# Crop-spraying quadcopter drone, 10 litres

## Who needs it and why
- A farm-equipment hire firm rents drones to growers by the day.
- Growers spray small, steep or wet plots where a tractor can't go.
- Hirers change often, land hard and wash the machine with a hose.

## Goals
- Carry and spray 10 L (10 kg) per flight.
- Fly a 10-minute spraying flight on one pack, drawing 2,400 W on average at most.
- Lift at least 1.6 times the loaded weight, for gusts.
- Cover a 3.5 m swath from 2 m height, adjustable from 2.0 to 2.8 L/min.

## Limits
- Mass ready to fly, with pack and without liquid: 12 kg.
- Packed for the van by one person without tools: 750 x 750 mm on the floor, 850 mm high.
- Filler opening at least 65 mm wide, usable without opening the machine.

## Use and environment
- Outdoors and wet, with crop chemicals in water; electronics protected to IP56.
- Survives a 3 g landing at full load with sideways drift, without lasting bend.
- All power can be cut from outside in one action.
- Pack changes need one hand tool at most. Blades, motors and arms can be replaced with hand tools.

## Must fit
- The fleet's lithium packs: 44.4 V, 12 Ah, 122 x 184 x 71 mm, 3 kg, with a QS9 plug (160 A).

## Volume and cost
- 400 a year.
- Works cost below EUR 2,500 without the pack.

# The design

## What the load asks of each rotor

Twelve kilograms dry plus 10 kg of liquid is 22 kg, so each rotor holds 22 x 9.81 / 4 = 54 N. The power limit sets the propeller. A 29-inch one gives 54 N at 3,000 rpm and 1.75 N m, which is 550 W at the shaft. Four take 2.2 kW, or about 2.6 kW from the pack at 86 % efficiency. As the tank empties, the mean hover power falls to about 1.8 kW. A 20-inch propeller would need 29/20 times as much, about 2.6 kW, and miss the limit before any manoeuvre.

Motors 636 mm from the centre stand 899 mm apart. That leaves about 160 mm between 740 mm propellers.

At 4,200 rpm a rotor gives 108 N for 3.5 N m. The motor is a direct-drive outrunner of 100 rpm/V, rated 2 N m and 4 N m at peak. No gearing is needed. Two 12 x 28 x 8 bearings carry the rotor, and the lower one takes the thrust.

## Getting 1.6 metres of rotors into a van bay

Fixed arms lose at once, because the motor centres alone span 899 mm against 750. Arms that swing sideways would pack well, but thrust then levers across an upright pin. Within a 61 mm high box, bearing wear would show about 6.6 times larger at the motor, 402 mm out.

So the arms fold down 82 degrees about a level pin at the lower edge of each corner. Thrust closes this joint. At full thrust 108 N x 0.402 m = 43 N m presses the socket on the root block, 57 mm above the pin, with about 760 N. The sprung latch hook carries only the arm's weight and landing shocks. It has 0.2 mm of play, which thrust takes up. Three nested disc springs give the hinge about 5 N m of friction against 4.5 N m of arm weight, so an unlatched arm only just stays up. Wet or worn washers could let it fall on a hand, so a label on each latch lever tells hirers to hold the arm before they press. A label stops no fall: the hinge must also hold in tests with wet, worn washers, or get stronger springs.

Each blade turns on its own pivot and folds back along the arm. The rotors turn freely, so for the van a hook-and-loop strap ties both blades to the arm tube before the arm goes down. A fixed holder would be hit in flight, because the blades fold at the height at which they spin. The loop over the blades, down both sides and under the tube takes 110 + 2 x 98 + 34 = 340 mm, and the strap is 450 mm long, like the pack's. The four straps are loose kit, not in the model yet, and never fly: one left on a tube could work loose into the rotor.

## Arms on a budget

The cost aim rules carbon out of the plates, walls, arm tubes and booms; they are phenolic laminate. The arm tube is 30 mm outside with a 1.5 mm wall. At the socket's mouth, 345 mm from the motor, full thrust gives 108 x 345 / 912 = 41 MPa, against roughly 100 MPa for such laminate. That is its static strength; fatigue of the wet tube in its clamp has still to be tested.

Stiffness is the price. With a modulus near 8 GPa the motor rises about 13 mm at full thrust, and the arm's first bending mode is near 14 Hz. The rotor passes that at about 840 rpm on every start, and the flight control must be tuned below it. An aluminium tube of the same size would be much stiffer, but adds 0.25 kg in all and stays bent after a knock. It fits the same seats if flight tests demand it.

## Metal only where the load turns a corner

Root blocks, sockets, latch levers and motor mounts are milled from 6061-T6 and anodised. At 1,600 of each a year, casting dies for several different fittings would weigh on the price. Milling asks for open pockets and generous corner radii: the root block's 58 mm deep channel has 6.5 mm ones. The motor mount doubles as the speed controller's box, and its aluminium cover is the heat sink.

Blades are different: 3,200 a year in two hands justify moulds. They are glass-filled nylon with a bronze bush moulded into the root.

## One dry room

Sealing every module separately would multiply seals and cable glands. Instead the box and canopy form one closed room. Two routed plates, 65 mm over their faces, hold four tabbed walls. Sealant closes the lower seams and a foam strip the upper one. The thermoformed ASA canopy presses a hollow seal onto the deck and breathes through a membrane.

The pack lies on the deck under the canopy, strapped between four stops. Each arm's round 8 mm cable passes a split gland in its root block. A coil inside the tube pays out for the fold, so no cable slides through a seal. The main current runs through a red loop plug in the rear wall; pulling it cuts everything.

## Keeping ten litres off the frame

The tank is rotation-moulded HDPE, a one-piece form that suits 400 a year. Its square part, about 330 x 330 x 90 mm inside, holds 9.8 L, and the floor below it, sloping 26 degrees to the sump, adds about 3 L, while the recesses take under 1 L. The nose brings a 76 mm mouth out in front of the canopy.

The tank's rim rests on the landing gear, so the liquid's landing load goes into the legs and not through the laminate box. The gear is welded 6061 tube, 16 mm outside. Bent loops have 1.5 mm walls, cross tubes 2 mm, and braces and rails 1 mm. It is aged after welding, because welding softens the joints; only then are the leg heads drilled for the frame's posts.

## Spray outside the rotor discs

Nozzles under the motors would need hoses across the arm hinges and span only 0.9 m. Two booms along the middle put the outer nozzles' tips 1.68 m apart, in the lane between the front and rear discs. The booms turn up 74 degrees by hand and snap into side clips.

Four 120-degree tips give 0.4 L/min each at 1.3 bar and 0.8 at 5.3 bar, a range of 1.6 to 3.2 L/min. The pump is bought, with a 6 bar relief valve, and sits with the flow meter on a tray behind the sump. One unbroken 4 mm hose runs through the boom to each nozzle.

## Building and mending it

Build starts with the gear, its posts, and the meter, tank and pump. The box goes on with its root blocks and distribution board. Then come arms, walls, deck, booms, pack, latches, canopy and propellers; the loop plug goes in last. Four side screws free the frame from the gear and release the tank, once the pump's and meter's leads and the suction hose are unplugged. Changing an arm means taking off the canopy, the pack and the latches and lifting the deck to reach the gland.

## Check against the brief

- **10 L payload:** the tank has the room, 9.8 + 3 - 1 = about 12 L; flying with 10 L and spraying it out is to be tested.
- **12 kg dry:** missed. The estimate is 13.8 kg. Take-off is then 23.8 kg and each rotor holds 58 N at 1.89 N m, only just under the motor's 2 N m rating. Both figures are estimates, so the motor's heat in a loaded hover must be measured. Before release 1.8 kg must come out of the whole machine, and a weight list has to show where and at what cost.
- **10 minutes at 2,400 W:** to be tested. At the real mass mean hover is about 2.0 kW; 2,400 W for 10 minutes uses 400 Wh of the pack's 533.
- **1.6 times thrust:** to be tested. 4 x 108 / (23.8 x 9.81) gives 1.85 with a fresh pack.
- **Swath of 3.5 m:** to be tested.
- **2.0 to 2.8 L/min:** within the tips' range; pump and hose losses to be tested.
- **Packed size:** about 670 x 670 x 760 mm against 750 x 750 x 850, without tools, with the folded blades strapped to the arms; met only once those straps are in the model.
- **Filler:** met, 76 mm against 65, outside the canopy.
- **IP56:** to be tested, also on the speed controllers, the pump's driver and the flow meter, which sit outside the dry room.
- **Crop chemicals:** not shown. The polyurethane hoses and acetal fittings need soaking in the growers' products, and another material if they swell or crack.
- **3 g landing:** to be tested. The legs are estimated to yield from 3.3 g after ageing, but from 2.1 g if that step is skipped.
- **Power cut from outside:** met, with the loop plug.
- **Pack change with one tool:** met; a screwdriver turns four buttons.
- **Hand-tool repair:** met, though blades are changed as a whole balanced propeller, and an arm takes longer.
- **Fleet pack:** fits by nominal size; the stops leave 1 mm at each end. Used packs must be measured for scatter and swelling, and the stops moved if they need more.
- **400 a year:** the processes suit it, and only the blades and the boom clips need injection moulds; the milling hours have yet to be worked out.
- **EUR 2,500:** not costed. Phenolic laminate, bought stators and magnets, and few dies serve it, but a priced parts list is due before release.

Two more weak spots remain. Without fuses, a short in one arm would be limited only by the pack's protection and could start a fire. So each arm feed has a 60 A fuse soldered to the distribution board, rated for 75 V against a full pack's 50.4 V. Full thrust's 40 A (3.5 N m x 440 rad/s / 0.86 / 44.4 V) is two-thirds of its rating. A fuse that opened in flight would bring the machine down, so before release tests must show that it carries this current in the warm, closed box, and that it breaks a short from a full pack. A blown fuse means changing the board. The model that follows doesn't have the lighter parts, and can't be released until they are in. The gear is one weldment, and a bent leg means replacing all of it.

design.py (build123d, millimetres) builds the pieces and their assembly, and ends with product, the parts list, where each made piece names the folder of its shop programs. Its other words: bodies: what moves as one, the first standing still; joins: how the copies of a body hold; joints: a tree, each at 0 in the pose drawn; stops: copies that meet at the end of a range; springs: their two ends; cables: drawn only; order: each copy with the way it comes from, and how far; show: about six seconds of the product at work; bends: pressed aside as the other moves; carries: the load of its use; yearly: how many are made in a year; spec: the ratings, loads, sizes and flows of such a product; drives: what moves each axis; tools: tool points with their payload; balances: it walks, flies, swims or balances. Part 1 of 4:

FILE: design.py
"""Ten-litre folding spray quadcopter. The booms lie along x, the filler points to -y."""
import math
from bisect import bisect
from functools import cache
from itertools import accumulate

from build123d import *


UP = (Align.CENTER, Align.CENTER, Align.MIN)
DOWN = (Align.CENTER, Align.CENTER, Align.MAX)
CLEAR = {3: 3.4, 4: 4.5}
PITCH = {3: 0.5, 4: 0.7, 5: 0.8, 6: 1, 8: 1.25}

SHEET = 2
BOX_HALF, CORNER_BACK = 182, 0.6  # the plates' corners stand back from the arms' stop faces
BELLY_Z, DECK_Z = 435, 500
BOX_INSIDE = DECK_Z - BELLY_Z - 2 * SHEET
WALL_AT, WALL_LENGTH = 178.5, 286
TAB_LENGTH, TAB_PLACES, TAB_LEAD = 18, (-105, -35, 35, 105), 0.8
WALL_GAP, WALL_GASKET, BEAD, CORNER_BEAD = 1.4, (7, 2), 3, 5.5  # the deck squeezes a foam strip on each wall by 30 %; sealant closes the other seams
POST_FLATS, POST_THREAD = 7, 12
POSTS = [(157, 0), (-157, 0), (0, 150), (0, -168), (72, 72), (-72, 72), (72, -72), (-72, -72)]
CLIP_Z, CLIP_HIGH, CLIP_WALL, CLIP_RIVET_Y, CLIP_MOUTH, CLIP_TIP, CLIP_GRIP = 468, 14, 1.6, 5, 16.4, 12, 0.2
RIVET_HOLE, DRAFT = 3.1, 0.6
LEAD_HOLE_Y, LEAD_HOLE_D = 165.5, 14  # passes the plugs of the pump's and the meter's leads
LEADS = {"pump": (2.6, 0, 4), "meter": (-2.6, -1.8, 2.5), "speed": (-2, 2.8, 2)}  # x and y in that hole, diameter
WINDOW_Y, WINDOW = -4, (222, 56)  # with the battery out, a hand reaches every plug on the board through it
DOWEL_D, DOWEL_LONG, DOWEL_HOLE, DOWEL_PLAY = 3, 6, 2.98, 0.1

# Arms, in the order front right, rear right, rear left, front left. Arm pieces have x outward and z = 0 on the tube's axis.
ARM_ANGLES = (-45, 45, 135, 225)
ARM_Z = 483
ROOT_R, MOTOR_R = 227, 636
TUBE_D, TUBE_WALL, TUBE_SEAT, TUBE_END_PLAY = 30, 1.5, 30.1, 0.5  # the cross bolts place the tube, not its sawn ends
HARNESS_D, WIRE_Z = 8, -6.5  # the harness passes under the cross bolts
COIL_X, COIL_PITCH, COIL_TURNS, HARNESS_COIL_R = 70, 75, 3, 9.3  # its coiled length in the tube
SLEEVE_D, SEAT_HALF, WIRE_BORE, SLIT, CROSS_HOLE = 34, 5, 24, 4, 4.1
FOLD = 82

# Root block and fold hinge
ROOT_LONG, ROOT_HALF, ROOT_CHANNEL, ROOT_WALL, ROOT_ROOF = 46, 23, 15, 4, 3
ROOT_TOP, ROOT_BOTTOM = DECK_Z - SHEET - ARM_Z, BELLY_Z + SHEET - ARM_Z
ROOT_SCREW_X, ROOT_SCREW_Y, ROOT_THREAD = (-7, -42), 19, 12
HINGE_X, HINGE_Z, HINGE_D = 7, -42, 6
KNUCKLE_R, KNUCKLE_HALF, KNUCKLE_TOOTH, TOOTH_ANGLE = 6, 12.95, 20, 67
BUSH_D, BUSH_LONG = 8, 8
HINGE_SHOULDER, HINGE_WASHER, HINGE_SPRING, HINGE_SPRINGS = 40, 1, 0.72, 3  # the nut is set until the arm carries its own 4.5 N m
STOP_PIN_D, STOP_PIN_LONG, STOP_PIN_U, PIN_PRESS, PIN_SLIP = 6, 40, 17, 0.03, 0.05
GLAND_D, GLAND_PITCH, GLAND_THREAD, GLAND_LONG, GLAND_SEAT_D = 20, 1.5, 3.8, 25, 34  # the seat is bored from the back, and passes a slotted 24 mm socket
LEG_BOLT_SLOT, ROOT_WAIST = 13, (4, 32)

# Arm socket
SOCKET_LONG, SOCKET_FLANGE, SOCKET_HALF, SOCKET_CHANNEL = 64, 4, 19.5, 14
STOP_GAP = 0.2  # the latch's margin: at rest the arm hangs on the hook, and thrust lifts it onto the root block
SOCKET_EAR_R, SOCKET_CHIN = 6.5, -30
SOCKET_BOLT_X, SOCKET_WINDOWS = 58, (22, 45)
SOCKET_COLLAR, SOCKET_WINDOW, SOCKET_SLIT = 52, (11, 16), 6.5
KEEPER_TOP, KEEPER_HALF = 25, 12

# Latch: a sprung hook over the socket's keeper
LATCH_X, LATCH_Z, LATCH_PIN_D, LATCH_HOLE, LATCH_TRAVEL = -11, 23, 4, 4.05, 21
LUG_R, LUG_HALF, LUG_FRONT = 5, 5, -3
NOTCH_PLAY, NOTCH_R = 0.5, 2  # the deck's notch ends close behind the lug, so that the deck shuts the leg bolt's slot
LEVER_HALF, LEVER_NOSE, LEVER_TAIL, LEVER_TOP = 13, 10, -46, 36
SPRING_X, SPRING_D, SPRING_WIRE, SPRING_FREE = -23, 6, 0.7, 19
SPRING_SEAT, SPRING_TOP, SPRING_COILS = 0.5, 31.5, 7
SPRING_FITTED = SPRING_TOP - (DECK_Z - ARM_Z - SPRING_SEAT)
LABEL, LABEL_X = (16, 22, 0.2), -1  # on the flat of the lever's top

# Motor mount, about the motor's axis
MOUNT_TOP, MOUNT_BOTTOM, MOUNT_ROOF, MOUNT_WALL, COVER = 17, -15, 3, 1.8, 1.2
MOUNT_BACK, MOUNT_BREAK, MOUNT_END, MOUNT_HALF, MOUNT_END_HALF = -58, -8, 41, 25, 22
MOUNT_MOUTH, MOUNT_COLLAR, MOUNT_SHOULDER, MOUNT_BOLT_X = -108, -95, -62, -101
MOUNT_SLOTS = (-93, -85, -77)
COVER_SCREWS = [(-53, 20), (-53, -20), (36, 17), (36, -17)]
HOOD_FRONT, HOOD_TOP, DUCT_END, DUCT_TOP, HOOD_HALF = -48, 28, -28, 22.5, 10
PHASE_X, PHASE_SLOT, COVER_THREAD = -35, (17, 7), 8
HOOD_POCKET_X, HOOD_POCKET = -48.5, (13, 16)
ESC_SIZE, ESC_X = (70, 32, 14), -7
BULLET_X, BULLET_Z, BULLET_PITCH, BULLET_GRIP = 16, 3.5, 7, 14  # the phase leads plug in at the far end, so the cover comes down 40 on them
TUBE_START = SOCKET_FLANGE + TUBE_END_PLAY
TUBE_LONG = MOTOR_R + MOUNT_SHOULDER - TUBE_END_PLAY - ROOT_R - TUBE_START

# Motor: an outrunner with 36 slots and 42 poles
MOTOR_D, RING_WALL, RING_Z, MAGNET_LEDGE = 92, 1.5, (9, 34), 0.5
MAGNET_THICK, POLES, SLOTS, AIR_GAP = 2.5, 42, 36, 0.5
STACK_Z, END_TURNS, STATOR_BORE = (12, 30), 3, 35
BASE_D, BASE_FLANGE, BASE_SHOULDER_D, BASE_TOP = 54, 7, 38, 32
BASE_LOBE, BASE_RELIEF_D, BASE_RELIEF_Z = 9, 30, (11, 20)
PILOT_D, PILOT_LONG, BASE_CIRCLE, STATOR_KEY, KEY_LONG = 32, 2, 45, (0, 23), 16
SHAFT_D, BEARING_D, BEARING_WIDE, WAVE_SPRING = 12, 28, 8, 1  # 6001-2RS, C3
BEARING_Z = (0, BASE_TOP - BEARING_WIDE)
BELL_RIM, BELL_TOP, BELL_SPIGOT, BELL_BOSS_D = 43, 44, 3, 16
SHAFT_HEAD_D, SHAFT_HEAD, SHAFT_WASHER, SHAFT_THREAD, SHAFT_HOLLOW = 16, 2, 1.2, 12, (8, 28)
BELL_FLOORS = [(21, 38), (43, 41.5)]  # radius, height of the recess out to there

# Propeller, 29 x 10.5 inches: 54 N at 3,000 rpm and 1.75 N m, 108 N at 4,200 rpm and 3.5 N m. z = 0 on the bell's top
HUB_D, HUB_DISC, HUB_CIRCLE, HUB_SCREW_ANGLE = 42, 4, 36, 60
BAR_HALF, BAR_Z, STRAP, STRAP_SWELL = 11.5, (8.5, 11.5), 3, 13
PIVOT_R, BLADE_ROOT, BLADE_COLLAR_D, BLADE_SHANK, BLADE_HALF, TIP_CORNER = 36, 10, 16, 6, 13.5, 5
SHIM_D, SHIM, BLADE_SPRING, GATE_FLAT = 18, 0.5, 0.7, 0.5
SLEEVE_PIN_D, SLEEVE_PLAY, BLADE_BUSH_D = 8, 0.06, 10
HUB_TOP = BAR_Z[1] + BLADE_ROOT + 2 * SHIM + BLADE_SPRING
PROP_ANGLES = (88.5, 93, 87, 91.5)
HANDS = (-1, 1, -1, 1)  # 1 turns anticlockwise, seen from above
# x from the pivot, leading y, trailing y, leading z, trailing z, thickness, thickness of the edges, camber
# The sections rise from the root by a degree, so that the blade's pull balances the moment of its lift.
BLADE_ROWS = [(14, BLADE_HALF, -BLADE_HALF, 0, 0, BLADE_SHANK, BLADE_SHANK, 0), (24, 14, -16.5, 1.5, -1.5, 6, 5.2, 0.2), (44, 17, -30, 5.5, -8, 5.8, 2.2, 1.1), (64, 22, -41, 9, -13.5, 4.8, 1, 2),
              (84, 22, -38, 9.5, -11, 4.4, 1, 2), (114, 21, -32, 9, -6, 4.2, 1, 1.8), (154, 19, -27, 8, -2.5, 3.8, 1, 1.6),
              (204, 17, -22, 7, 0, 3.2, 1, 1.3), (264, 15, -18, 5.5, 0.8, 2.6, 1, 1.1), (334, 13, -14, 4, 0.8, 2, 1, 0.9)]

# Landing gear
GEAR_D, GEAR_WALL, GEAR_BEND = 16, 1, 58
LOOP_WALL, CROSS_WALL = 1.5, 2  # legs and cross tubes take a landing with drift
SKID_X, SKID_CORNER_Y = 198, 321
LEG_X, LEG_Y, KNEE_Z, LEG_TOP = 148, 138, 312, 392
LOW_BRACE_Z, HIGH_BRACE_Z, RACK_Z, RAIL_X = 110, 290, 179, 41
COPE_TIP, COPE_D, VENT_HOLE_D = 3, GEAR_D + 0.1, DOWEL_D + DOWEL_PLAY
HEAD_D, HEAD_FLANGE, HEAD_BOSS_D, HEAD_HIGH, HEAD_SPIGOT, HEAD_BORE = 30, 3, 18, 16, 10, (10, 14)
LEG_POST_D, LEG_POST_THREAD, LEG_HOLE, LEG_SCREW_DROP, SUNK_HEAD = 14, 15, 7.5, 8.5, 9
TRAY_Y, TRAY_HALF = (74, 200), 41

# Tank
TANK_WALL, TANK_EDGE = 2.5, 6
TANK_TOP, RIM_Z, RIM_HALF, RIM_R = 431, LEG_TOP + HEAD_HIGH, 174, 28
TANK_HALF, TANK_PLAY, BUFFER = 169, 2, 5  # the play takes the tank's scatter and its growth in the sun
TANK_HOLE_D = LEG_POST_D + 2 * TANK_PLAY
BEAD_R, BEAD_DEEP, BEAD_LONG = 20, 5, 270
GROOVE_Y, GROOVE_X, GROOVE_R, GROOVE_DEEP = 62, 66, 17, 11
FLOOR_Z, FLOOR_Y, FLOOR, FLOOR_SLOPE = 272, 6, (84, 112), 26
CHEEK_X, CHEEK_Z, CHEEK_SLOPE = 143, 322, 48
FILLER_Y, NOSE_HALF, NOSE_TOP, NOSE_CHIN, NOSE_ROOT = -276, 48, 422, 358, 345
NECK_D, NECK_TOP, NECK_PITCH, NECK_LAND, MOUTH_D = 85, 448, 3, 2.5, 76
CAP_D, CAP_HIGH, CAP_ROOF, CAP_EDGE, CAP_SEAL, VENT_D, VENT_HOLE = 93, 27, 3, 2, 2, 28, 12
SUMP_Y, SUMP_D, SUMP_Z, SUMP_PITCH, SUMP_MOUTH = 30, 40, 254, 2, 28
OUTLET_D, OUTLET_HIGH, OUTLET_FLOOR, OUTLET_BOSS_D, OUTLET_BOSS, STRAINER = 52, 22, 8, 20, 5, 2
FLUTES, FLUTE_R, FLUTE_DEEP = 8, 6, 3  # the outlet cap's grip
SQUEEZE = 1  # of the sponge in the filler's gasket and the strainer's rim, which are drawn at their free thickness
PORT_D, PORT_PITCH = 13.157, 1.337  # G1/4

TRAY_Z = RACK_Z + GEAR_D / 2 + SHEET
SUCTION_Z, DELIVERY_Z, SUCTION_BEND = 228, 198, 32
PUMP_Y, PUMP_HEAD, PUMP_SCREWS = 142, 46, [(x, y) for x in (-22, 22) for y in (8, 44)]
METER_Y, METER_HALF, METER_SCREW_X = 88, 26, 17
TEE_Z, PLUG_IN, DROP_BEND = 109, 12, 40

# Booms. Boom pieces have their origin on the pivot and x along the boom.
BOOM_D, BOOM_WALL, BOOM_RISE, BOOM_DROP = 18, 1, 16, 13
BOOM_ENDS, NOZZLES = (-12, 649), (104, 639)
BRACE_IN_BOOM = (-17, 10)
BRACKET_HALF, BRACKET_GAP, BRACKET_EAR, BRACKET_SPLIT, BRACKET_THREAD = 20, 13, 6.5, 0.3, 9
PIVOT_HOLE, PIVOT_SPACER, DISC_SPRING, FORK_PLAY = 5.1, 8, 0.65, 0.5  # spacer and disc springs
BRACKET_SCREW_Y, BRACKET_SCREW_Z, BRACKET_HIGH, BRACKET_BACK = 16.5, 12, 32, -29
BOOM_SOCKET_HALF, BOOM_TAIL, BOOM_MOUTH, BOOM_BOSS_R = 12, -16, 26, 6
BOOM_BORE, LOOP_SPAN, HOSE_D, HOSE_HOLE = BOOM_D + 0.1, 55, 4, 7
SPLITTER_PITCH, SPLITTER_LONG = 8.8, 34  # the push-fit Y in the boom's tail
CLAMP_LONG, CLAMP_Y, CLAMP_Z, FEED_Y, CLAMP_SCREW_Y = 20, (-21, 18), (-22, 19), -12.5, 13.5
CROSS_Z, STEM_D, STEM_LONG, STEM_GROOVE, BLANK_LONG, CONNECTOR_THREAD = -13.5, 8, 6.5, (5.6, 2, 2), 6, 7  # groove: diameter, start, width
CLAMP_GROOVE_Z, CONNECTOR_HIGH = 13, 12
NOZZLE_LONG, VALVE_DROP, NOZZLE_FLANGE = 42, 13, 3

# Canopy; z = 0 under its flange. Outlines are the right half, from the nose to the tail
CANOPY_WALL, CANOPY_FLANGE, EAR_R = 1.6, 5, 9
EAR_SLOT, EAR_ANGLES, EAR_PAD, EAR_BACK, EAR_GLUE = (13, 6.4), (48, 136, -136, -48), 3, 8.3, 0.1  # a turn button passes through each ear's slot and bears on its pad
BUTTON, BUTTON_RAMP, BUTTON_SLOT = (12, 5.6, 5), 1.6, (1.2, 1.5)
GASKET_WIDE, GASKET_FREE, GASKET, MEMBRANE = 6, 4, 2.8, 0.8  # the turn buttons squeeze the seal by 30 %, with 17 N each
CANOPY_FOOT = [(0, -193), (38, -188), (78, -170), (106, -143), (124, -114), (121, -70), (120, -25), (131, 20), (144, 62), (146, 100), (120, 124), (88, 156), (47, 183), (0, 189)]
CANOPY_SHOULDER = [(0, -156), (24, -153), (48, -144), (68, -130), (81, -108), (79, -68), (79, -25), (86, 18), (96, 54), (98, 84), (86, 110), (64, 128), (34, 139), (0, 142)]
CANOPY_SIDE = [(0, 0), (0.1, 0.25), (0.23, 0.5), (0.42, 0.74), (0.68, 0.91), (1, 1)]  # share of the way in, share of the height
CROWN = [(-160, 88), (-120, 102), (-60, 114), (0, 123), (70, 129), (145, 122)]  # y, height on the middle line
CROWN_FALL, APEX_Y = 680, 70
SPINE = [(-151, 31), (-100, 37), (-50, 40), (0, 41), (50, 40), (95, 38), (134, 35)]  # y, half width
SPINE_HIGH, SPINE_FLANK = 5, 7
VENT_Y, VENT_RADII, VENT_ANGLE, VENT_WIDE = -135, (34, 52, 70, 88), 20, 4
FACET_Y, FACET_LEAN = -192, 11
TAB_THICK, TAB_HALF, TAB_LEG, TAB_FOOT, TAB_RISE = 1.5, 14, 25, 14, 4.1
TAB_SLOT, TAB_SLOT_Z = (33, 4), 3.8  # above the flange, clear of the seal
TAB_RIVETS = [(-8, 11), (8, 11), (0, 24)]

# Battery and electronics
BATTERY_SIZE, BATTERY_Y, PAD = (122, 184, 71), -25, 2
STRAP_Y, STRAP_WIDE, STRAP_THICK = (-88, 46), 20, 1.5
BATTERY_STOP, BATTERY_STOP_X, BATTERY_PLAY = (10, 20), 40, 1
MAIN_PLUG_Y, MAIN_SCREW_X, MAIN_PINS = -145, 25, 9  # QS9 plugs
MAIN_BODY, MAIN_FLANGE, MAIN_GRIP = (38, 18, 20), (62, 26, 3), 24
ISOLATOR_X, LIGHT_X, LENS_D = -56, 56, 16  # in the rear wall
MAST_X, MAST_Y, MAST_HIGH, ANTENNA_EAR = 31, 134, 85, 3  # the compass stands 67 behind the battery and above its top
BOARD_SIZE, BOARD_CORNER, BOARD_THICK, BOARD_SCREWS, STANDOFF = (124, 110), 4, 1.6, (56, 49), 10
BOARD_Z = BELLY_Z + SHEET + STANDOFF
OUTLET_X, OUTLET_Y, OUTLET_PINS, OUTLET_PITCH, OUTLET_HOLE = 62, 14, 15.4, 7.2, 2.7
BATTERY_PADS, BATTERY_HOLE = (9, -45), 5
FUSE, FUSE_X = (12, 10, 5), 34  # one behind each arm's outlet
SIGNAL_AT, FC_PLUG_AT, PMU_PLUG_AT, PUMP_PLUG_AT, PUMP_SIGNAL_AT = (55, 35), (34, 47), (-34, 46), (8, 46), (-12, 47)
FC_AT, PMU_AT, RECEIVER_AT, SPRAY_UNIT_AT = (100, 60), (-100, 60), (84, -104), (-87, -102)


def turned(point, degrees):
    c, s = math.cos(math.radians(degrees)), math.sin(math.radians(degrees))
    return (point[0] * c - point[1] * s, point[0] * s + point[1] * c)


def on_arms(points):
    """Points of the root block's plan at all four corners of the box."""
    return [turned((ROOT_R + x, y), angle) for angle in ARM_ANGLES for x, y in points]


def curve(rows, x):
    """The row at x, on curves that pass through all rows and never overshoot them."""
    steps = [b[0] - a[0] for a, b in zip(rows, rows[1:])]
    rates = [[(v - u) / h for u, v in zip(a, b)] for a, b, h in zip(rows, rows[1:], steps)]
    slopes = [rates[0], *([2 * p * q / (p + q) if p * q > 0 else 0 for p, q in zip(a, b)] for a, b in zip(rates, rates[1:])), rates[-1]]
    k = min(max(bisect([r[0] for r in rows], x) - 1, 0), len(steps) - 1)
    t, h = (x - rows[k][0]) / steps[k], steps[k]
    return [(1 + 2 * t) * (1 - t) ** 2 * a + t * (1 - t) ** 2 * h * p + t * t * (3 - 2 * t) * b + t * t * (t - 1) * h * q
            for a, b, p, q in zip(rows[k], rows[k + 1], slopes[k], slopes[k + 1])]


def leg_point(z):
    """The axis of the rear right leg at height z."""
    t = (z - GEAR_D / 2) / (KNEE_Z - GEAR_D / 2)
    return Vector(SKID_X + (LEG_X - SKID_X) * t, SKID_CORNER_Y + (LEG_Y - SKID_CORNER_Y) * t, z)


ROOT_SCREWS = [(x, s * ROOT_SCREW_Y) for x in ROOT_SCREW_X for s in (-1, 1)]
ROOT_DOWELS = [(sum(ROOT_SCREW_X) / 2, s * ROOT_SCREW_Y) for s in (-1, 1)]
STOP_PIN = tuple(h + v for h, v in zip((HINGE_X, HINGE_Z), turned((STOP_PIN_U, KNUCKLE_R + STOP_PIN_D / 2), FOLD - TOOTH_ANGLE)))
SOCKET_POSTS = [(s * MAIN_SCREW_X, MAIN_PLUG_Y) for s in (-1, 1)]
MASTS = [(s * MAST_X, MAST_Y) for s in (-1, 1)]
BATTERY_STOPS = [(i * BATTERY_STOP_X, BATTERY_Y + j * ((BATTERY_SIZE[1] + BATTERY_STOP[0]) / 2 + BATTERY_PLAY)) for i in (-1, 1) for j in (-1, 1)]
LEGS = [(i * LEG_X, j * LEG_Y) for i, j in ((1, -1), (1, 1), (-1, 1), (-1, -1))]
LEG_IN_ROOT = (turned((LEG_X, LEG_Y), -45)[0] - ROOT_R, abs(turned((LEG_X, LEG_Y), -45)[1]))
LEG_WAY = (leg_point(KNEE_Z) - leg_point(RACK_Z)).normalized()
EARS = [on_arms([(ROOT_SCREW_X[1], side * ROOT_SCREW_Y)])[k] for k, side in enumerate((-1, -1, 1, 1))]
EAR_PLACES = [Location((x, y, 0), angle) for (x, y), angle in zip(EARS, EAR_ANGLES)]
BOARD_HOLES = [(i * BOARD_SCREWS[0], j * BOARD_SCREWS[1]) for i in (-1, 1) for j in (-1, 1)]
BASE_SCREWS = [turned((BASE_CIRCLE / 2, 0), angle) for angle in ARM_ANGLES]
HUB_SCREWS = [turned((HUB_CIRCLE / 2, 0), a) for a in (HUB_SCREW_ANGLE, -HUB_SCREW_ANGLE, 180 + HUB_SCREW_ANGLE, 180 - HUB_SCREW_ANGLE)]
BRACKET_SCREWS = [(i * BRACKET_SCREW_Y, BRACE_IN_BOOM[1] + j * BRACKET_SCREW_Z) for i in (-1, 1) for j in (-1, 1)]
BOOM_PIVOT = (leg_point(LOW_BRACE_Z).X - turned(BRACE_IN_BOOM, BOOM_RISE)[0], 0, LOW_BRACE_Z - turned(BRACE_IN_BOOM, BOOM_RISE)[1])
CLIP_REACH = BOOM_PIVOT[0] + BOOM_DROP - WALL_AT - SHEET / 2
CLIP_HOLES = [(s * CLIP_RIVET_Y, CLIP_Z - (DECK_Z + BELLY_Z) / 2) for s in (-1, 1)]
BASE_BORE_R = MOTOR_D / 2 - RING_WALL


def ring(outside, bore, high, z=0):
    with BuildPart() as part:
        with BuildSketch(Plane.XY.offset(z)):
            Circle(outside / 2)
            Circle(bore / 2, mode=Mode.SUBTRACT)
        extrude(amount=high)
    return part.part


def lead_in(plane, d, size=0.5):
    """The chamfer at the mouth of a bore that runs against the plane's normal."""
    with BuildPart() as cone:
        with Locations(plane.location):
            Cone(d / 2 - size, d / 2 + size, 2 * size, align=DOWN)
    return cone.part


def sleeve_section(plane):
    """A round sleeve that swells into two seats for the cross bolt."""
    r = SLEEVE_D / 2
    touch = turned((r, 0), math.degrees(math.atan2(SEAT_HALF, SOCKET_HALF) + math.acos(r / math.hypot(SEAT_HALF, SOCKET_HALF))))
    side = [(touch[0], -touch[1]), (SOCKET_HALF, -SEAT_HALF), (SOCKET_HALF, SEAT_HALF), touch]
    with BuildSketch(plane) as section:
        Circle(r)
        Polygon(*side, *[(-u, -v) for u, v in side], align=None)
    return section.sketch


# ---------------------------------------------------------------- centre box

def plate_outline(*tongues):
    cut = (ROOT_R - CORNER_BACK) * math.sqrt(2) - BOX_HALF
    with BuildSketch() as outline:
        Polygon(*[turned(p, 90 * k) for k in range(4) for p in ((BOX_HALF, -cut), (BOX_HALF, cut))], align=None)
        for tongue in tongues:
            add(tongue)
        with PolarLocations(WALL_AT, 4):
            with Locations(*[(0, y) for y in TAB_PLACES]):
                SlotCenterToCenter(TAB_LENGTH, SHEET + 0.2, rotation=90, mode=Mode.SUBTRACT)
        with Locations(*on_arms(ROOT_SCREWS), *POSTS):
            Circle(CLEAR[4] / 2, mode=Mode.SUBTRACT)
    return outline.sketch


def make_belly_plate():
    outline = plate_outline()
    with BuildPart() as plate:
        extrude(outline, SHEET)
        with BuildSketch():  # all
            with Locations(*LEGS):  # wide, so that the leg posts settle on the welded gear
                Circle(LEG_HOLE / 2)
            with Locations(*BOARD_HOLES):
                Circle(CLEAR[3] / 2)
            with Locations((0, LEAD_HOLE_Y)):
                Circle(LEAD_HOLE_D / 2)
            with Locations(*SOCKET_POSTS):
                Circle(CLEAR[4] / 2)
            with Locations(*on_arms(ROOT_DOWELS)):
                Circle((DOWEL_D + DOWEL_PLAY) / 2)
        extrude(amount=SHEET, mode=Mode.SUBTRACT)
    return plate.part


def make_deck_plate():
    """It reaches out under the canopy's nose and tail, so that the seal bears on it all round."""
    outline = plate_outline(canopy_plan(CANOPY_FLANGE))
    with BuildPart() as plate:
        extrude(outline, SHEET)
        with BuildSketch():
            with PolarLocations(ROOT_R + LATCH_X - LUG_R - NOTCH_PLAY, 4, start_angle=45):  # notches for the latch lugs
                RectangleRounded(24, 2 * (LUG_HALF + NOTCH_R), NOTCH_R, align=(Align.MIN, Align.CENTER))
            with Locations(*[(s * (BATTERY_SIZE[0] + STRAP_THICK) / 2, y) for s in (-1, 1) for y in STRAP_Y]):
                SlotCenterToCenter(STRAP_WIDE, 4, rotation=90)
            with Locations((0, WINDOW_Y)):
                SlotOverall(*WINDOW)
            with Locations((0, MAIN_PLUG_Y)):  # the deck lifts off over the main socket
                RectangleRounded(MAIN_FLANGE[0] + 2, MAIN_FLANGE[1] + 2, 4)
            with Locations(*MASTS, *BATTERY_STOPS):
                Circle(CLEAR[4] / 2)
        extrude(amount=SHEET, mode=Mode.SUBTRACT)
        with Locations(*[(x, y, SHEET) for x, y in on_arms([(SPRING_X, 0)])]):  # spring seats
            Hole(SPRING_D / 2 + 0.5, SPRING_SEAT)
    return plate.part


def wall_outline():
    with BuildSketch() as outline:
        with Locations((0, -WALL_GAP / 2)):
            Rectangle(WALL_LENGTH, BOX_INSIDE - WALL_GAP)
        with Locations(*[(x, 0) for x in TAB_PLACES]):
            Rectangle(TAB_LENGTH - 0.4, BOX_INSIDE + 2 * SHEET)
        chamfer(outline.vertices().filter_by(lambda v: abs(v.Y) > BOX_INSIDE / 2 + 1), TAB_LEAD)
        fillet(outline.vertices().filter_by(lambda v: 0 < v.Y < BOX_INSIDE / 2 and abs(v.X) < WALL_LENGTH / 2 - 1), 1.3)
        with Locations(*[(x + i * (TAB_LENGTH / 2 + 1.3), -BOX_INSIDE / 2) for x in TAB_PLACES for i in (-1, 1)]):
            Circle(1.5, mode=Mode.SUBTRACT)  # cutter reliefs beside the lower tabs
    return outline.sketch


def make_end_wall():
    outline = wall_outline()
    with BuildPart() as panel:
        extrude(outline, SHEET)
    return panel.part


def make_side_wall():
    outline = wall_outline()
    with BuildPart() as panel:
        extrude(outline, SHEET)
        with Locations(*CLIP_HOLES):
            Hole(RIVET_HOLE / 2)
    return panel.part


ISOLATOR_HOLES = [(s * MAIN_SCREW_X - ISOLATOR_X, 0) for s in (-1, 1)]


def make_rear_wall():
    """Carries the isolator and the status light, where the pilot stands."""
    outline = wall_outline()
    with BuildPart() as panel:
        extrude(outline, SHEET)
        with BuildSketch():  # all
            with Locations((-ISOLATOR_X, 0)):
                RectangleRounded(MAIN_BODY[0] + 2, MAIN_BODY[1] + 2, 2)
            with Locations(*ISOLATOR_HOLES):
                Circle(CLEAR[4] / 2)
            with Locations((-LIGHT_X, 0)):
                Circle(LENS_D / 2 + 0.1)
        extrude(amount=SHEET, mode=Mode.SUBTRACT)
    return panel.part


def make_wall_gasket():
    """Its slots grip the wall's upper tabs."""
    with BuildPart() as gasket:
        with BuildSketch():
            Rectangle(WALL_LENGTH - 2 * CORNER_BEAD, WALL_GASKET[0])
            with Locations(*[(x, 0) for x in TAB_PLACES]):
                RectangleRounded(TAB_LENGTH, SHEET - 0.2, 0.5, mode=Mode.SUBTRACT)
        extrude(amount=WALL_GASKET[1])
    return gasket.part


def make_wall_sealant():
    """In the wall's coordinates: a bead along its foot, and one up each end against the root block."""
    end, corner = WALL_LENGTH / 2, WALL_AT - SHEET / 2 - ROOT_HALF * math.sqrt(2)
    wedge = [(end, 0), (end - CORNER_BEAD, 0), (corner - CORNER_BEAD, -CORNER_BEAD), (corner - 1, -1)]
    with BuildPart() as sealant:
        with BuildSketch(Plane.YZ):
            Polygon((-BOX_INSIDE / 2, 0), (-BOX_INSIDE / 2, -BEAD), (BEAD - BOX_INSIDE / 2, 0), align=None)
        extrude(amount=corner - CORNER_BEAD, both=True)
        with BuildSketch(Plane.XZ):
            Polygon(*wedge, align=None)
            mirror(about=Plane.YZ)
        extrude(amount=BOX_INSIDE / 2, both=True)
    return sealant.part


def pillar(high):
    """Hexagon bar, which a spanner holds while the screws are drawn."""
    with BuildPart() as post:
        with BuildSketch():
            RegularPolygon(POST_FLATS / 2, 6, major_radius=False)
        extrude(amount=high)
        with Locations((0, 0, 0), (0, 0, high)):
            Hole(2, POST_THREAD)
    return post.part


def make_post():
    return pillar(BOX_INSIDE)


def make_mast():
    return pillar(MAST_HIGH)


def clip_body():
    half, r, bottom = BOOM_D / 2 + CLIP_WALL, BOOM_D / 2, Plane.XY.offset(-CLIP_HIGH / 2)
    throat = [(-r, r - CLIP_GRIP), (2, r - CLIP_GRIP), (5.5, CLIP_MOUTH / 2), (CLIP_TIP, r + 0.5)]
    with BuildPart() as clip:
        with BuildSketch(bottom):
            Rectangle(CLIP_REACH + CLIP_TIP, 2 * half, align=(Align.MIN, Align.CENTER))
            with Locations((CLIP_REACH, 0)):
                Polygon(*[(x, -y) for x, y in throat], *throat[::-1], align=None, mode=Mode.SUBTRACT)
        extrude(amount=CLIP_HIGH, taper=DRAFT)
        with BuildSketch(bottom):  # cored from below
            with Locations((CLIP_WALL, 0)):
                RectangleRounded(CLIP_REACH - r - 2 * CLIP_WALL, BOOM_D, 0.8, align=(Align.MIN, Align.CENTER))
        extrude(amount=CLIP_HIGH - CLIP_WALL, taper=DRAFT, mode=Mode.SUBTRACT)
    return clip.part


def make_boom_clip():
    """The raised boom snaps between its jaws."""
    body = clip_body()
    with BuildPart() as clip:
        add(body)
        with BuildSketch(Plane.YZ):
            with GridLocations(2 * CLIP_RIVET_Y, 0, 2, 1):
                Circle(RIVET_HOLE / 2)
        extrude(amount=2 * CLIP_WALL, mode=Mode.SUBTRACT)
    return clip.part


# ---------------------------------------------------------------- fold joint

def make_root_block():
    """Stands between the plates at a corner. Its face is the arm's open stop, its knuckle's tooth the folded one."""
    # channel, windows and stops
    high = ROOT_TOP - ROOT_BOTTOM
    tooth = [(HINGE_X + u, HINGE_Z + w) for u, w in (turned(p, -TOOTH_ANGLE) for p in ((0, KNUCKLE_R), (KNUCKLE_TOOTH, KNUCKLE_R), (KNUCKLE_TOOTH, 2)))]
    with BuildPart() as block:
        with BuildSketch(Plane.XY.offset(ROOT_BOTTOM)) as plan:
            Rectangle(ROOT_LONG, 2 * ROOT_HALF, align=(Align.MAX, Align.CENTER))
            fillet(plan.vertices().group_by(Axis.X)[0], 4)
        extrude(amount=high)
        with BuildSketch(Plane.XY.offset(ROOT_BOTTOM)):  # cable channel
            with Locations((-ROOT_WALL, 0)):
                RectangleRounded(60, 2 * ROOT_CHANNEL, 6.5, align=(Align.MAX, Align.CENTER))
        extrude(amount=high - ROOT_ROOF, mode=Mode.SUBTRACT)
        with BuildSketch(Plane.XZ):  # side windows
            with Locations((sum(ROOT_SCREW_X) / 2, (ROOT_TOP + ROOT_BOTTOM) / 2)):
                RectangleRounded(26, high - 8, 6.5)
            with Locations((ROOT_WAIST[0] - ROOT_LONG, (ROOT_TOP + ROOT_BOTTOM) / 2)):
                RectangleRounded(20, ROOT_WAIST[1], 6.5, align=(Align.MAX, Align.CENTER))
        extrude(amount=ROOT_HALF, both=True, mode=Mode.SUBTRACT)
        with BuildSketch(Plane.XZ):  # knuckle
            with BuildLine():
                Polyline(*tooth, (0.3, HINGE_Z - KNUCKLE_R), (0.3, ROOT_BOTTOM), (0, ROOT_BOTTOM), (0, HINGE_Z + KNUCKLE_R), (HINGE_X, HINGE_Z + KNUCKLE_R))
                RadiusArc((HINGE_X, HINGE_Z + KNUCKLE_R), tooth[0], KNUCKLE_R)
            make_face()
        extrude(amount=KNUCKLE_HALF, both=True)
        with BuildSketch(Plane.XZ) as lug:  # latch lug; its flat top is the lever's rest
            with Locations((LATCH_X - LUG_R, ROOT_TOP)):
                Rectangle(LUG_FRONT - LATCH_X + LUG_R, LATCH_Z + LUG_R - ROOT_TOP, align=(Align.MIN, Align.MIN))
            fillet(lug.vertices().group_by(Axis.Y)[-1].sort_by(Axis.X)[0], LUG_R)
        extrude(amount=LUG_HALF, both=True)
        with BuildSketch(Plane.XZ):
            with Locations((HINGE_X, HINGE_Z)):
                Circle(BUSH_D / 2)
            with Locations((LATCH_X, LATCH_Z)):
                Circle(LATCH_HOLE / 2)
        extrude(amount=KNUCKLE_HALF, both=True, mode=Mode.SUBTRACT)
        with Locations(Location((-ROOT_WALL, 0, WIRE_Z), (0, -90, 0))):  # the gland's thread and seat
            Hole(GLAND_D / 2, ROOT_WALL)
            Cylinder(GLAND_SEAT_D / 2, ROOT_LONG, align=UP, mode=Mode.SUBTRACT)
        with BuildSketch(Plane.XY.offset(ROOT_TOP)):  # the leg bolt, its washer and the key pass through here
            with Locations((LEG_IN_ROOT[0], 0)):
                SlotCenterToCenter(2 * LEG_IN_ROOT[1], LEG_BOLT_SLOT, rotation=90)
        extrude(amount=-ROOT_ROOF, mode=Mode.SUBTRACT)
        with Locations(*[(x, y, z) for x, y in ROOT_SCREWS for z in (ROOT_TOP, ROOT_BOTTOM)]):
            Hole(2, ROOT_THREAD)
        with Locations(*[(x, y, ROOT_BOTTOM) for x, y in ROOT_DOWELS]):
            Hole(DOWEL_HOLE / 2, DOWEL_LONG)
    return block.part


def make_arm_socket():
    """The cross bolt pins the tube and draws the slit sleeve onto it; the hinge bolt draws the side plates onto the friction washers."""
    r, sleeve, mouth = SLEEVE_D / 2, sleeve_section(Plane.YZ), lead_in(Plane.YZ.offset(SOCKET_LONG), TUBE_SEAT)
    wire_mouth = lead_in(Plane((STOP_GAP, 0, 0), z_dir=(-1, 0, 0)), WIRE_BORE, 1)
    heel = [(HINGE_X + u, HINGE_Z + w) for u, w in (turned((SOCKET_EAR_R, 0), a) for a in (180, 230, 288))]
    with BuildPart() as socket:
        with BuildSketch(Plane.XZ):  # side plates, from the hinge ear up to the mouth
            with BuildLine():
                Polyline(heel[2], (SOCKET_LONG, SOCKET_CHIN), (SOCKET_LONG, 0), (0, 0), (0, -20), heel[0])
                ThreePointArc(*heel)
            make_face()
        extrude(amount=SOCKET_HALF, both=True)
        extrude(sleeve, SOCKET_LONG)
        with BuildSketch(Plane.YZ):  # stop face, with the keeper that the latch hooks over
            Polygon((-SOCKET_HALF, 0), (SOCKET_HALF, 0), (SOCKET_HALF, r), (KEEPER_HALF, KEEPER_TOP), (-KEEPER_HALF, KEEPER_TOP), (-SOCKET_HALF, r), align=None)
        extrude(amount=SOCKET_FLANGE)
        with BuildSketch(Plane.XZ):  # the hook leaves over this bevel
            Polygon((SOCKET_FLANGE, LATCH_Z + 0.5), (SOCKET_FLANGE, KEEPER_TOP), (SOCKET_FLANGE - 0.4, KEEPER_TOP), align=None)
        extrude(amount=SOCKET_HALF, both=True, mode=Mode.SUBTRACT)
        for side in (1, -1):  # sunk fields leave a diagonal strut
            with BuildSketch(Plane.XZ.offset(side * SOCKET_HALF)):
                for corners in (((18, -52), (22, -33), (70, -2), (70, -52)), ((SOCKET_FLANGE, 20), (SOCKET_FLANGE, -33), (SOCKET_COLLAR, -2), (SOCKET_COLLAR, 20))):
                    with BuildLine():
                        FilletPolyline(*corners, radius=3.5)
                        Line(corners[-1], corners[0])
                    make_face()
            extrude(amount=-side * (SOCKET_HALF - r), mode=Mode.SUBTRACT)
        with Locations((0, 0, -r)):  # hollow between the side plates
            Box(2 * SOCKET_LONG, 2 * SOCKET_CHANNEL, 40, align=DOWN, mode=Mode.SUBTRACT)
        with BuildSketch(Plane.YZ.offset(SOCKET_FLANGE)):
            Circle(TUBE_SEAT / 2)
        extrude(amount=SOCKET_LONG, mode=Mode.SUBTRACT)
        add(mouth, mode=Mode.SUBTRACT)
        with BuildSketch(Plane.YZ):
            Circle(WIRE_BORE / 2)
        extrude(amount=SOCKET_FLANGE, mode=Mode.SUBTRACT)
        split(bisect_by=Plane.YZ.offset(STOP_GAP), keep=Keep.TOP)
        add(wire_mouth, mode=Mode.SUBTRACT)
        with BuildSketch():
            with Locations(*[(x, 0) for x in SOCKET_WINDOWS]):
                RectangleRounded(*SOCKET_WINDOW, 5)
        extrude(amount=r, mode=Mode.SUBTRACT)
        with BuildSketch():  # slit
            with Locations((SOCKET_LONG, 0)):
                SlotCenterToCenter(88, SOCKET_SLIT)
        extrude(amount=-r, mode=Mode.SUBTRACT)
        with BuildSketch(Plane.XZ):
            with Locations((HINGE_X, HINGE_Z)):
                Circle(HINGE_D / 2)
            with Locations(STOP_PIN):
                Circle((STOP_PIN_D - PIN_PRESS) / 2)
            with Locations((SOCKET_BOLT_X, 0)):
                Circle(CROSS_HOLE / 2)
        extrude(amount=SOCKET_HALF, both=True, mode=Mode.SUBTRACT)
        with BuildSketch(Plane.XZ):  # the stop pin slides in one side plate, and leaves both free to close
            with Locations(STOP_PIN):
                Circle((STOP_PIN_D + PIN_SLIP) / 2)
        extrude(amount=SOCKET_HALF, mode=Mode.SUBTRACT)
    return socket.part


def make_latch_lever():
    """Drawn in the root block's coordinates. Pressing the tail lifts the hook; the nose's slope lets the keeper click in."""
    hook, seat, foot = SOCKET_FLANGE + 0.03, LATCH_Z + LUG_R, LATCH_Z - 4.5
    with BuildPart() as lever:
        with BuildSketch(Plane.XZ):
            with BuildLine():
                FilletPolyline((LEVER_NOSE - 4, LATCH_Z - 1), (LEVER_NOSE, LATCH_Z + 3), (LEVER_NOSE, LEVER_TOP), (LATCH_X, LEVER_TOP), (LEVER_TAIL, LEVER_TOP - 2), (LEVER_TAIL, 30.2), radius=1.5)
                Line((LEVER_TAIL, 30.2), (-24, 27.5))
                RadiusArc((-24, 27.5), (-16.5, 21.5), 8)
                RadiusArc((-16.5, 21.5), (LATCH_X - 1, foot), -5)
                Polyline((LATCH_X - 1, foot), (-2.3, foot), (-2.3, KEEPER_TOP + 1), (hook, KEEPER_TOP + 1), (hook, LATCH_Z - 1), (LEVER_NOSE - 4, LATCH_Z - 1))
            make_face()
        extrude(amount=LEVER_HALF, both=True)
        with BuildSketch() as plan:
            Polygon((LEVER_NOSE, -LEVER_HALF), (LEVER_NOSE, LEVER_HALF), (-14, LEVER_HALF), (LEVER_TAIL, 2.5), (LEVER_TAIL, -2.5), (-14, -LEVER_HALF), align=None)
            fillet(plan.vertices().group_by(Axis.X)[0], 2)
        extrude(amount=LEVER_TOP, mode=Mode.INTERSECT)
        with BuildSketch():  # room for the lug
            with Locations((-8, 0)):
                RectangleRounded(22, 2 * LUG_HALF + 0.3, 2.2)
        extrude(amount=seat, mode=Mode.SUBTRACT)
        with Locations((SPRING_X, 0, 0)):
            Cylinder(SPRING_D / 2 + 0.5, SPRING_TOP, align=UP, mode=Mode.SUBTRACT)
        with BuildSketch(Plane.XZ):
            with Locations((LATCH_X, LATCH_Z)):
                Circle(LATCH_HOLE / 2)
        extrude(amount=LEVER_HALF, both=True, mode=Mode.SUBTRACT)
    return lever.part


def make_latch_spring():
    return ring(SPRING_D, SPRING_D - 2 * SPRING_WIRE, SPRING_FITTED)


TUBE_BOLTS = (SOCKET_BOLT_X - TUBE_START, MOTOR_R + MOUNT_BOLT_X - ROOT_R - TUBE_START)


def make_arm_tube():
    with BuildPart() as tube:
        with BuildSketch(Plane.YZ):
            Circle(TUBE_D / 2)
            Circle(TUBE_D / 2 - TUBE_WALL, mode=Mode.SUBTRACT)
        extrude(amount=TUBE_LONG)
        with BuildSketch(Plane.XZ):
            with Locations(*[(x, 0) for x in TUBE_BOLTS]):
                Circle(CROSS_HOLE / 2)
        extrude(amount=TUBE_D, both=True, mode=Mode.SUBTRACT)
    return tube.part


# ---------------------------------------------------------------- motor mount

def mount_outline(inset=0):
    side = [(MOUNT_BACK + inset, MOUNT_HALF - inset), (MOUNT_BREAK, MOUNT_HALF - inset), (MOUNT_END - inset, MOUNT_END_HALF - inset)]
    with BuildSketch() as outline:
        Polygon(*[(x, -y) for x, y in side], *side[::-1], align=None)
        fillet(outline.vertices().filter_by(lambda v: v.X != MOUNT_BREAK), 4)
    return outline.sketch


def mount_pocket():
    """The room for the controller, which leaves a post at each cover screw."""
    (back_x, back_y), (front_x, front_y), post = COVER_SCREWS[0], COVER_SCREWS[2], 3.5
    side = [(MOUNT_BACK + MOUNT_WALL, back_y - post), (back_x + post, back_y - post), (back_x + post, MOUNT_HALF - MOUNT_WALL), (MOUNT_BREAK, MOUNT_HALF - MOUNT_WALL),
            (front_x - post, MOUNT_END_HALF - 1.3), (front_x - post, front_y - post), (MOUNT_END - MOUNT_WALL, front_y - post)]
    with BuildSketch() as pocket:
        Polygon(*[(x, -y) for x, y in side], *side[::-1], align=None)
        fillet(pocket.vertices().filter_by(lambda v: any(math.dist((v.X, abs(v.Y)), side[k]) < 0.01 for k in (0, 2, 4, 6))), 3.2)
    return pocket.sketch


def make_motor_mount():
    """A box for the speed controller under the motor, with a slit sleeve for the tube and a hood over the phase leads."""
    # room, bores and cover screws
    outline, pocket, r = mount_outline(), mount_pocket(), SLEEVE_D / 2
    sleeve, mouth = sleeve_section(Plane.YZ.offset(MOUNT_MOUTH)), lead_in(Plane((MOUNT_MOUTH, 0, 0), z_dir=(-1, 0, 0)), TUBE_SEAT)
    with BuildPart() as mount:
        extrude(sleeve, MOUNT_BACK - MOUNT_MOUTH)
        with BuildSketch():
            with Locations(*[(MOUNT_COLLAR, s * (r + 10)) for s in (-1, 1)]):
                RectangleRounded(MOUNT_BACK - MOUNT_COLLAR, 20, 4.5, align=(Align.MIN, Align.CENTER))
        extrude(amount=r, both=True, mode=Mode.SUBTRACT)
        extrude(Plane.XY.offset(MOUNT_BOTTOM) * outline, MOUNT_TOP - MOUNT_BOTTOM)
        for end, top in ((HOOD_FRONT, HOOD_TOP), (DUCT_END, DUCT_TOP)):
            with BuildSketch():
                with Locations((MOUNT_BACK, 0)):
                    RectangleRounded(end - MOUNT_BACK, 2 * HOOD_HALF, 3, align=(Align.MIN, Align.CENTER))
            extrude(amount=top)
        extrude(Plane.XY.offset(MOUNT_BOTTOM) * pocket, MOUNT_TOP - MOUNT_ROOF - MOUNT_BOTTOM, mode=Mode.SUBTRACT)
        with BuildSketch():
            with Locations((HOOD_POCKET_X, 0)):
                RectangleRounded(*HOOD_POCKET, 4.2)
        extrude(amount=DUCT_TOP - MOUNT_WALL, mode=Mode.SUBTRACT)
        with BuildSketch(Plane.YZ.offset(MOUNT_MOUTH)):
            Circle(TUBE_SEAT / 2)
        extrude(amount=MOUNT_SHOULDER - MOUNT_MOUTH, mode=Mode.SUBTRACT)
        add(mouth, mode=Mode.SUBTRACT)
        with BuildSketch(Plane.YZ.offset(MOUNT_SHOULDER)):
            Circle(WIRE_BORE / 2)
        extrude(amount=MOUNT_BACK + MOUNT_WALL - MOUNT_SHOULDER, mode=Mode.SUBTRACT)
        with BuildSketch():
            Circle(PILOT_D / 2)
            with Locations(*BASE_SCREWS):
                Circle(CLEAR[4] / 2)
            with Locations((PHASE_X, 0)):  # takes the phase leads' grommet
                SlotOverall(*PHASE_SLOT, rotation=90)
        extrude(amount=HOOD_TOP, mode=Mode.SUBTRACT)
        with BuildSketch():
            with Locations(*[(x, 0) for x in MOUNT_SLOTS]):
                SlotOverall(21, 4, rotation=90)
        extrude(amount=r, mode=Mode.SUBTRACT)
        with BuildSketch():  # slit
            with Locations((MOUNT_MOUTH, 0)):
                SlotCenterToCenter(72, SLIT)
        extrude(amount=-r, mode=Mode.SUBTRACT)
        with BuildSketch(Plane.XZ):
            with Locations((MOUNT_BOLT_X, 0)):
                Circle(CROSS_HOLE / 2)
        extrude(amount=SOCKET_HALF, both=True, mode=Mode.SUBTRACT)
        with Locations(*[(x, y, MOUNT_BOTTOM) for x, y in COVER_SCREWS]):
            Hole(1.5, COVER_THREAD)
    return mount.part


def make_mount_cover():
    """Closes the mount and is the speed controller's heat sink."""
    outline = mount_outline()
    with BuildPart() as cover:
        extrude(outline, COVER)
        with Locations(*COVER_SCREWS):
            Hole(CLEAR[3] / 2)
    return cover.part


# ---------------------------------------------------------------- motor and propeller

STATOR_SEAT, PILOT = STATOR_BORE / 2 - 0.02, PILOT_D / 2 - 0.03
HOUSING, FLOATING = BEARING_D / 2 - 0.005, BEARING_D / 2 + 0.005  # the lower bearing takes the thrust in an M7 seat, with retaining compound; the upper one floats in H7 on a wave spring
BASE_OUTSIDE = [(STATOR_SEAT - 0.5, BASE_TOP), (STATOR_SEAT, BASE_TOP - 0.5), (STATOR_SEAT, STACK_Z[0]), (BASE_SHOULDER_D / 2, STACK_Z[0]), (BASE_SHOULDER_D / 2, BASE_FLANGE), (BASE_D / 2, BASE_FLANGE)]
BASE_FOOT = [(PILOT - 0.4, -PILOT_LONG), (PILOT, 0.4 - PILOT_LONG), (PILOT, 0), (BASE_D / 2, 0)]

UPPER_SEAT = [(FLOATING + 0.4, BASE_TOP), (FLOATING, BASE_TOP - 0.4), (FLOATING, BEARING_Z[1] - WAVE_SPRING), (HOUSING - 1.5, BEARING_Z[1] - WAVE_SPRING)]
LOWER_SEAT = [(HOUSING + 0.4, -PILOT_LONG), (HOUSING, 0.4 - PILOT_LONG), (HOUSING, BEARING_WIDE), (HOUSING - 1.5, BEARING_WIDE)]


def make_motor_base():
    with BuildPart() as base:
        with BuildSketch(Plane.XZ):
            Polygon(*BASE_FOOT, *BASE_OUTSIDE[::-1], *UPPER_SEAT, *LOWER_SEAT[::-1], align=None)
        revolve(axis=Axis.Z)
        with Locations((0, 0, BASE_RELIEF_Z[0])):
            Cylinder(BASE_RELIEF_D / 2, BASE_RELIEF_Z[1] - BASE_RELIEF_Z[0], align=UP, mode=Mode.SUBTRACT)
        with BuildSketch() as scallops:  # between the screws, but for the dowel's side
            Circle(BASE_D)
            Circle(BASE_SHOULDER_D / 2 + 0.5, mode=Mode.SUBTRACT)
            with PolarLocations(0, 2, ARM_ANGLES[0], 180):
                Rectangle(3 * BASE_D, BASE_LOBE, mode=Mode.SUBTRACT)
            Polygon((0, 0), (BASE_D, BASE_D), (-BASE_D, BASE_D), align=None, mode=Mode.SUBTRACT)
            fillet(scallops.vertices().filter_by(lambda v: math.hypot(v.X, v.Y) < BASE_D / 2), 4.2)
        extrude(amount=BASE_FLANGE, mode=Mode.SUBTRACT)
        with Locations(*BASE_SCREWS):
            Hole(2)
        with Locations(STATOR_KEY):  # its dowel clocks the stator's leads over the mount's slot
            Hole(DOWEL_HOLE / 2)
    return base.part


SHAFT_R, SHAFT_FOOT, SHAFT_TOP, SHAFT_PILOT = SHAFT_D / 2, BEARING_Z[0], BELL_TOP + SHAFT_HEAD, SHAFT_HEAD_D / 2 - 0.02
SHAFT_SEATS = [(SHAFT_R + 0.003, SHAFT_FOOT + 0.5), (SHAFT_R + 0.003, BASE_TOP + 1), (SHAFT_R + 0.025, BASE_TOP + 1.5), (SHAFT_R + 0.025, BELL_TOP)]  # ground: k5 journals, then the bell's seat
SHAFT_SHANK = [(SHAFT_R - 0.5, SHAFT_FOOT), *SHAFT_SEATS, (SHAFT_PILOT, BELL_TOP)]
SHAFT_END = [(SHAFT_PILOT - 0.4, SHAFT_TOP), (SHAFT_PILOT, SHAFT_TOP - 0.4)]


def make_motor_shaft():
    """Pressed through the bell; its head centres the propeller hub. The spacer backs the inner rings as it is pressed in, flush; the washer on its end takes the thrust."""
    with BuildPart() as shaft:
        with BuildSketch(Plane.XZ):
            Polygon((0, SHAFT_FOOT), *SHAFT_SHANK, *SHAFT_END[::-1], (0, SHAFT_TOP), align=None)
        revolve(axis=Axis.Z)
        with Locations((0, 0, SHAFT_FOOT)):
            Hole(2.5, SHAFT_THREAD)
        with Locations((0, 0, SHAFT_TOP)):
            Hole(SHAFT_HOLLOW[0] / 2, SHAFT_HOLLOW[1])
    return shaft.part


SPIGOT, BELL_LOW = BASE_BORE_R - 0.02, RING_Z[1] - BELL_SPIGOT
BELL_SIDE = [(SPIGOT - 0.4, BELL_LOW), (SPIGOT, BELL_LOW + 0.4), (SPIGOT, RING_Z[1]), (MOTOR_D / 2, RING_Z[1]), (MOTOR_D / 2, BELL_RIM - 1)]
BELL_ROOF = [(HUB_D / 2 + 1, BELL_TOP), (MOTOR_D / 2 - 1, BELL_RIM), (MOTOR_D / 2, BELL_RIM - 1)]


def make_motor_bell():
    steps = [(BELL_BOSS_D / 2, BASE_TOP), *BELL_FLOORS]
    recess = [(r, z) for (r, below), (_, above) in zip(steps, [*steps[1:], (0, BELL_LOW)]) for z in (below, above)]
    with BuildPart() as bell:
        with BuildSketch(Plane.XZ):
            Polygon((SHAFT_R, BASE_TOP), *recess, *BELL_SIDE, *BELL_ROOF[1::-1], (SHAFT_R + 0.4, BELL_TOP), (SHAFT_R, BELL_TOP - 0.4), align=None)
        revolve(axis=Axis.Z)
        with Locations(*HUB_SCREWS):
            Hole(1.5)
    return bell.part


RING_BORE = [(BASE_BORE_R, RING_Z[1]), (BASE_BORE_R, STACK_Z[0]), (BASE_BORE_R - MAGNET_LEDGE, STACK_Z[0]), (BASE_BORE_R - MAGNET_LEDGE, RING_Z[0])]


def make_rotor_ring():
    """The magnets' back iron; they stand on its ledge. The finished rotor is balanced with putty in the bell's recess."""
    with BuildPart() as iron:
        with BuildSketch(Plane.XZ):
            Polygon(*RING_BORE, (MOTOR_D / 2, RING_Z[0]), (MOTOR_D / 2, RING_Z[1]), align=None)
        revolve(axis=Axis.Z)
    return iron.part


def make_magnet_set():
    inner = BASE_BORE_R - MAGNET_THICK
    with BuildPart() as magnets:
        with BuildSketch(Plane.XY.offset(STACK_Z[0])):
            Circle(BASE_BORE_R - 0.03)
            Circle(inner, mode=Mode.SUBTRACT)
            with PolarLocations(inner, POLES):
                Rectangle(2 * MAGNET_THICK - 1, 1.2, mode=Mode.SUBTRACT)
        extrude(amount=STACK_Z[1] - STACK_Z[0])
    return magnets.part


STATOR_R = BASE_BORE_R - MAGNET_THICK - AIR_GAP
COIL_R = (STATOR_R - 11, STATOR_R - 1.5)


def make_stator():
    with BuildPart() as stator:
        with BuildSketch(Plane.XY.offset(STACK_Z[0])):
            Circle(STATOR_R)
            Circle(STATOR_BORE / 2, mode=Mode.SUBTRACT)
            with PolarLocations(STATOR_R, SLOTS, start_angle=180 / SLOTS):
                Rectangle(2.4, 2, mode=Mode.SUBTRACT)
            with PolarLocations(24, 6):
                Circle(4, mode=Mode.SUBTRACT)
            with Locations(STATOR_KEY):
                Circle(DOWEL_D / 2 + DOWEL_PLAY, mode=Mode.SUBTRACT)
        extrude(amount=STACK_Z[1] - STACK_Z[0])
        with BuildSketch(Plane.XY.offset(STACK_Z[0] - END_TURNS)):  # the coils' end turns
            Circle(COIL_R[1])
            Circle(COIL_R[0], mode=Mode.SUBTRACT)
        extrude(amount=STACK_Z[1] - STACK_Z[0] + 2 * END_TURNS)
    return stator.part


def hub_bar():
    with BuildSketch() as bar:
        SlotCenterToCenter(2 * PIVOT_R, 2 * BAR_HALF)
        with GridLocations(2 * PIVOT_R, 0, 2, 1):
            Circle(PIVOT_HOLE / 2, mode=Mode.SUBTRACT)
    return bar.sketch


def make_prop_hub():
    """The ends of its middle block stop the blades at a right angle."""
    bar = hub_bar()
    with BuildPart() as hub:
        Cylinder(HUB_D / 2, BAR_Z[0], align=UP)
        Box(HUB_D + 2, 2 * BAR_HALF, BAR_Z[0], align=UP, mode=Mode.INTERSECT)
        Cylinder(HUB_D / 2, HUB_DISC, align=UP)
        extrude(Plane.XY.offset(BAR_Z[0]) * bar, BAR_Z[1] - BAR_Z[0])
        with BuildSketch(Plane.XY.offset(BAR_Z[1])):
            Rectangle(2 * (PIVOT_R - BLADE_HALF - 0.3), 2 * BAR_HALF)
        extrude(amount=HUB_TOP - BAR_Z[1])
        with BuildSketch(Plane.XY.offset(HUB_DISC)):  # hollow
            RectangleRounded(37, 18, 4.5)
        extrude(amount=HUB_TOP, mode=Mode.SUBTRACT)
        Cylinder(SHAFT_HEAD_D / 2, SHAFT_HEAD + 0.5, align=UP, mode=Mode.SUBTRACT)
        with Locations(*HUB_SCREWS):
            Hole(CLEAR[3] / 2)
    return hub.part


def make_hub_strap():
    bar = hub_bar()
    with BuildPart() as strap:
        extrude(bar, STRAP)
        with BuildSketch():
            Ellipse(2 * STRAP_SWELL, STRAP_SWELL)
        extrude(amount=STRAP)
        with BuildSketch():
            with GridLocations(40, 10, 2, 2):
                SlotOverall(16, 3.2)
        extrude(amount=STRAP, mode=Mode.SUBTRACT)
    return strap.part


def make_blade_sleeve():
    """The bolt is drawn tight on it; its length sets the disc spring that pinches the blade between its washers with 0.3 N m, four times its weight's moment."""
    with BuildPart() as sleeve:
        Cylinder((SLEEVE_PIN_D - SLEEVE_PLAY) / 2, HUB_TOP - BAR_Z[1], align=UP)
        chamfer(sleeve.edges().filter_by(GeomType.CIRCLE), 0.3)
        Hole(PIVOT_HOLE / 2)
    return sleeve.part


def blade_lines(x, hand):
    """Points along the chord at x: of the back, the camber line and the face."""
    _, lead, trail, lead_z, trail_z, thick, edge, camber = curve(BLADE_ROWS, x)
    lines = [[], [], []]
    for s in (0, 0.06, 0.18, 0.36, 0.58, 0.8, 1):
        y, z = lead + (trail - lead) * s, lead_z + (trail_z - lead_z) * s + 4 * camber * s * (1 - s)
        half = (edge + (thick - edge) * 2.6 * math.sqrt(s) * (1 - s)) / 2
        for line, rise in zip(lines, (half, 0, -half)):
            line.append(Vector(x, hand * y, z + rise))
    return lines


BLADE_STATIONS = list(range(BLADE_ROWS[0][0], BLADE_ROWS[-1][0] + 1, 10))


def make_blade_bush():
    """Moulded into the blade's root; it turns on the sleeve."""
    return ring(BLADE_BUSH_D, SLEEVE_PIN_D, BLADE_ROOT, -BLADE_ROOT / 2)


def blade(hand):
    """The shank is solid, with a collar round the bush, and carries 1.8 kN at full speed. Blades are weighed at the tip, paired within 20 g mm, and stay a pair."""
    sections, (tip, lead, trail, *_) = [], BLADE_ROWS[-1]
    for x in BLADE_STATIONS:
        back, _, face = blade_lines(x, hand)
        spans = [Edge.make_spline(line, parameters=[0, 0.1, 0.24, 0.42, 0.62, 0.82, 1]) for line in (back, face)]
        sections.append(Wire([spans[0], Edge.make_line(back[-1], face[-1]), spans[1], Edge.make_line(face[0], back[0])]))
    with BuildPart() as wing:
        with BuildSketch():
            Circle(BLADE_HALF)
            Rectangle(BLADE_STATIONS[0], 2 * BLADE_HALF, align=(Align.MIN, Align.CENTER))
            with Locations((-BLADE_HALF, 0)):  # room for the gate's vestige
                Rectangle(2 * GATE_FLAT, 2 * BLADE_HALF, mode=Mode.SUBTRACT)
        extrude(amount=BLADE_SHANK / 2, both=True)
        Cylinder(BLADE_COLLAR_D / 2, BLADE_ROOT)
        fillet(wing.edges(Select.NEW), 0.8)
        Hole(BLADE_BUSH_D / 2)
        add(Solid.make_loft(sections))
        with BuildSketch():  # the tip's round corners
            with Locations((tip - 0.5, hand * (lead + trail) / 2)):
                Rectangle(2 * TIP_CORNER, 2 * (lead - trail))
                RectangleRounded(4 * TIP_CORNER, lead - trail + 1.5, TIP_CORNER, align=(Align.MAX, Align.CENTER), mode=Mode.SUBTRACT)
        extrude(amount=BLADE_ROOT, both=True, mode=Mode.SUBTRACT)
    return wing.part


def make_blade_ccw():
    return blade(1)


def make_blade_cw():
    return blade(-1)
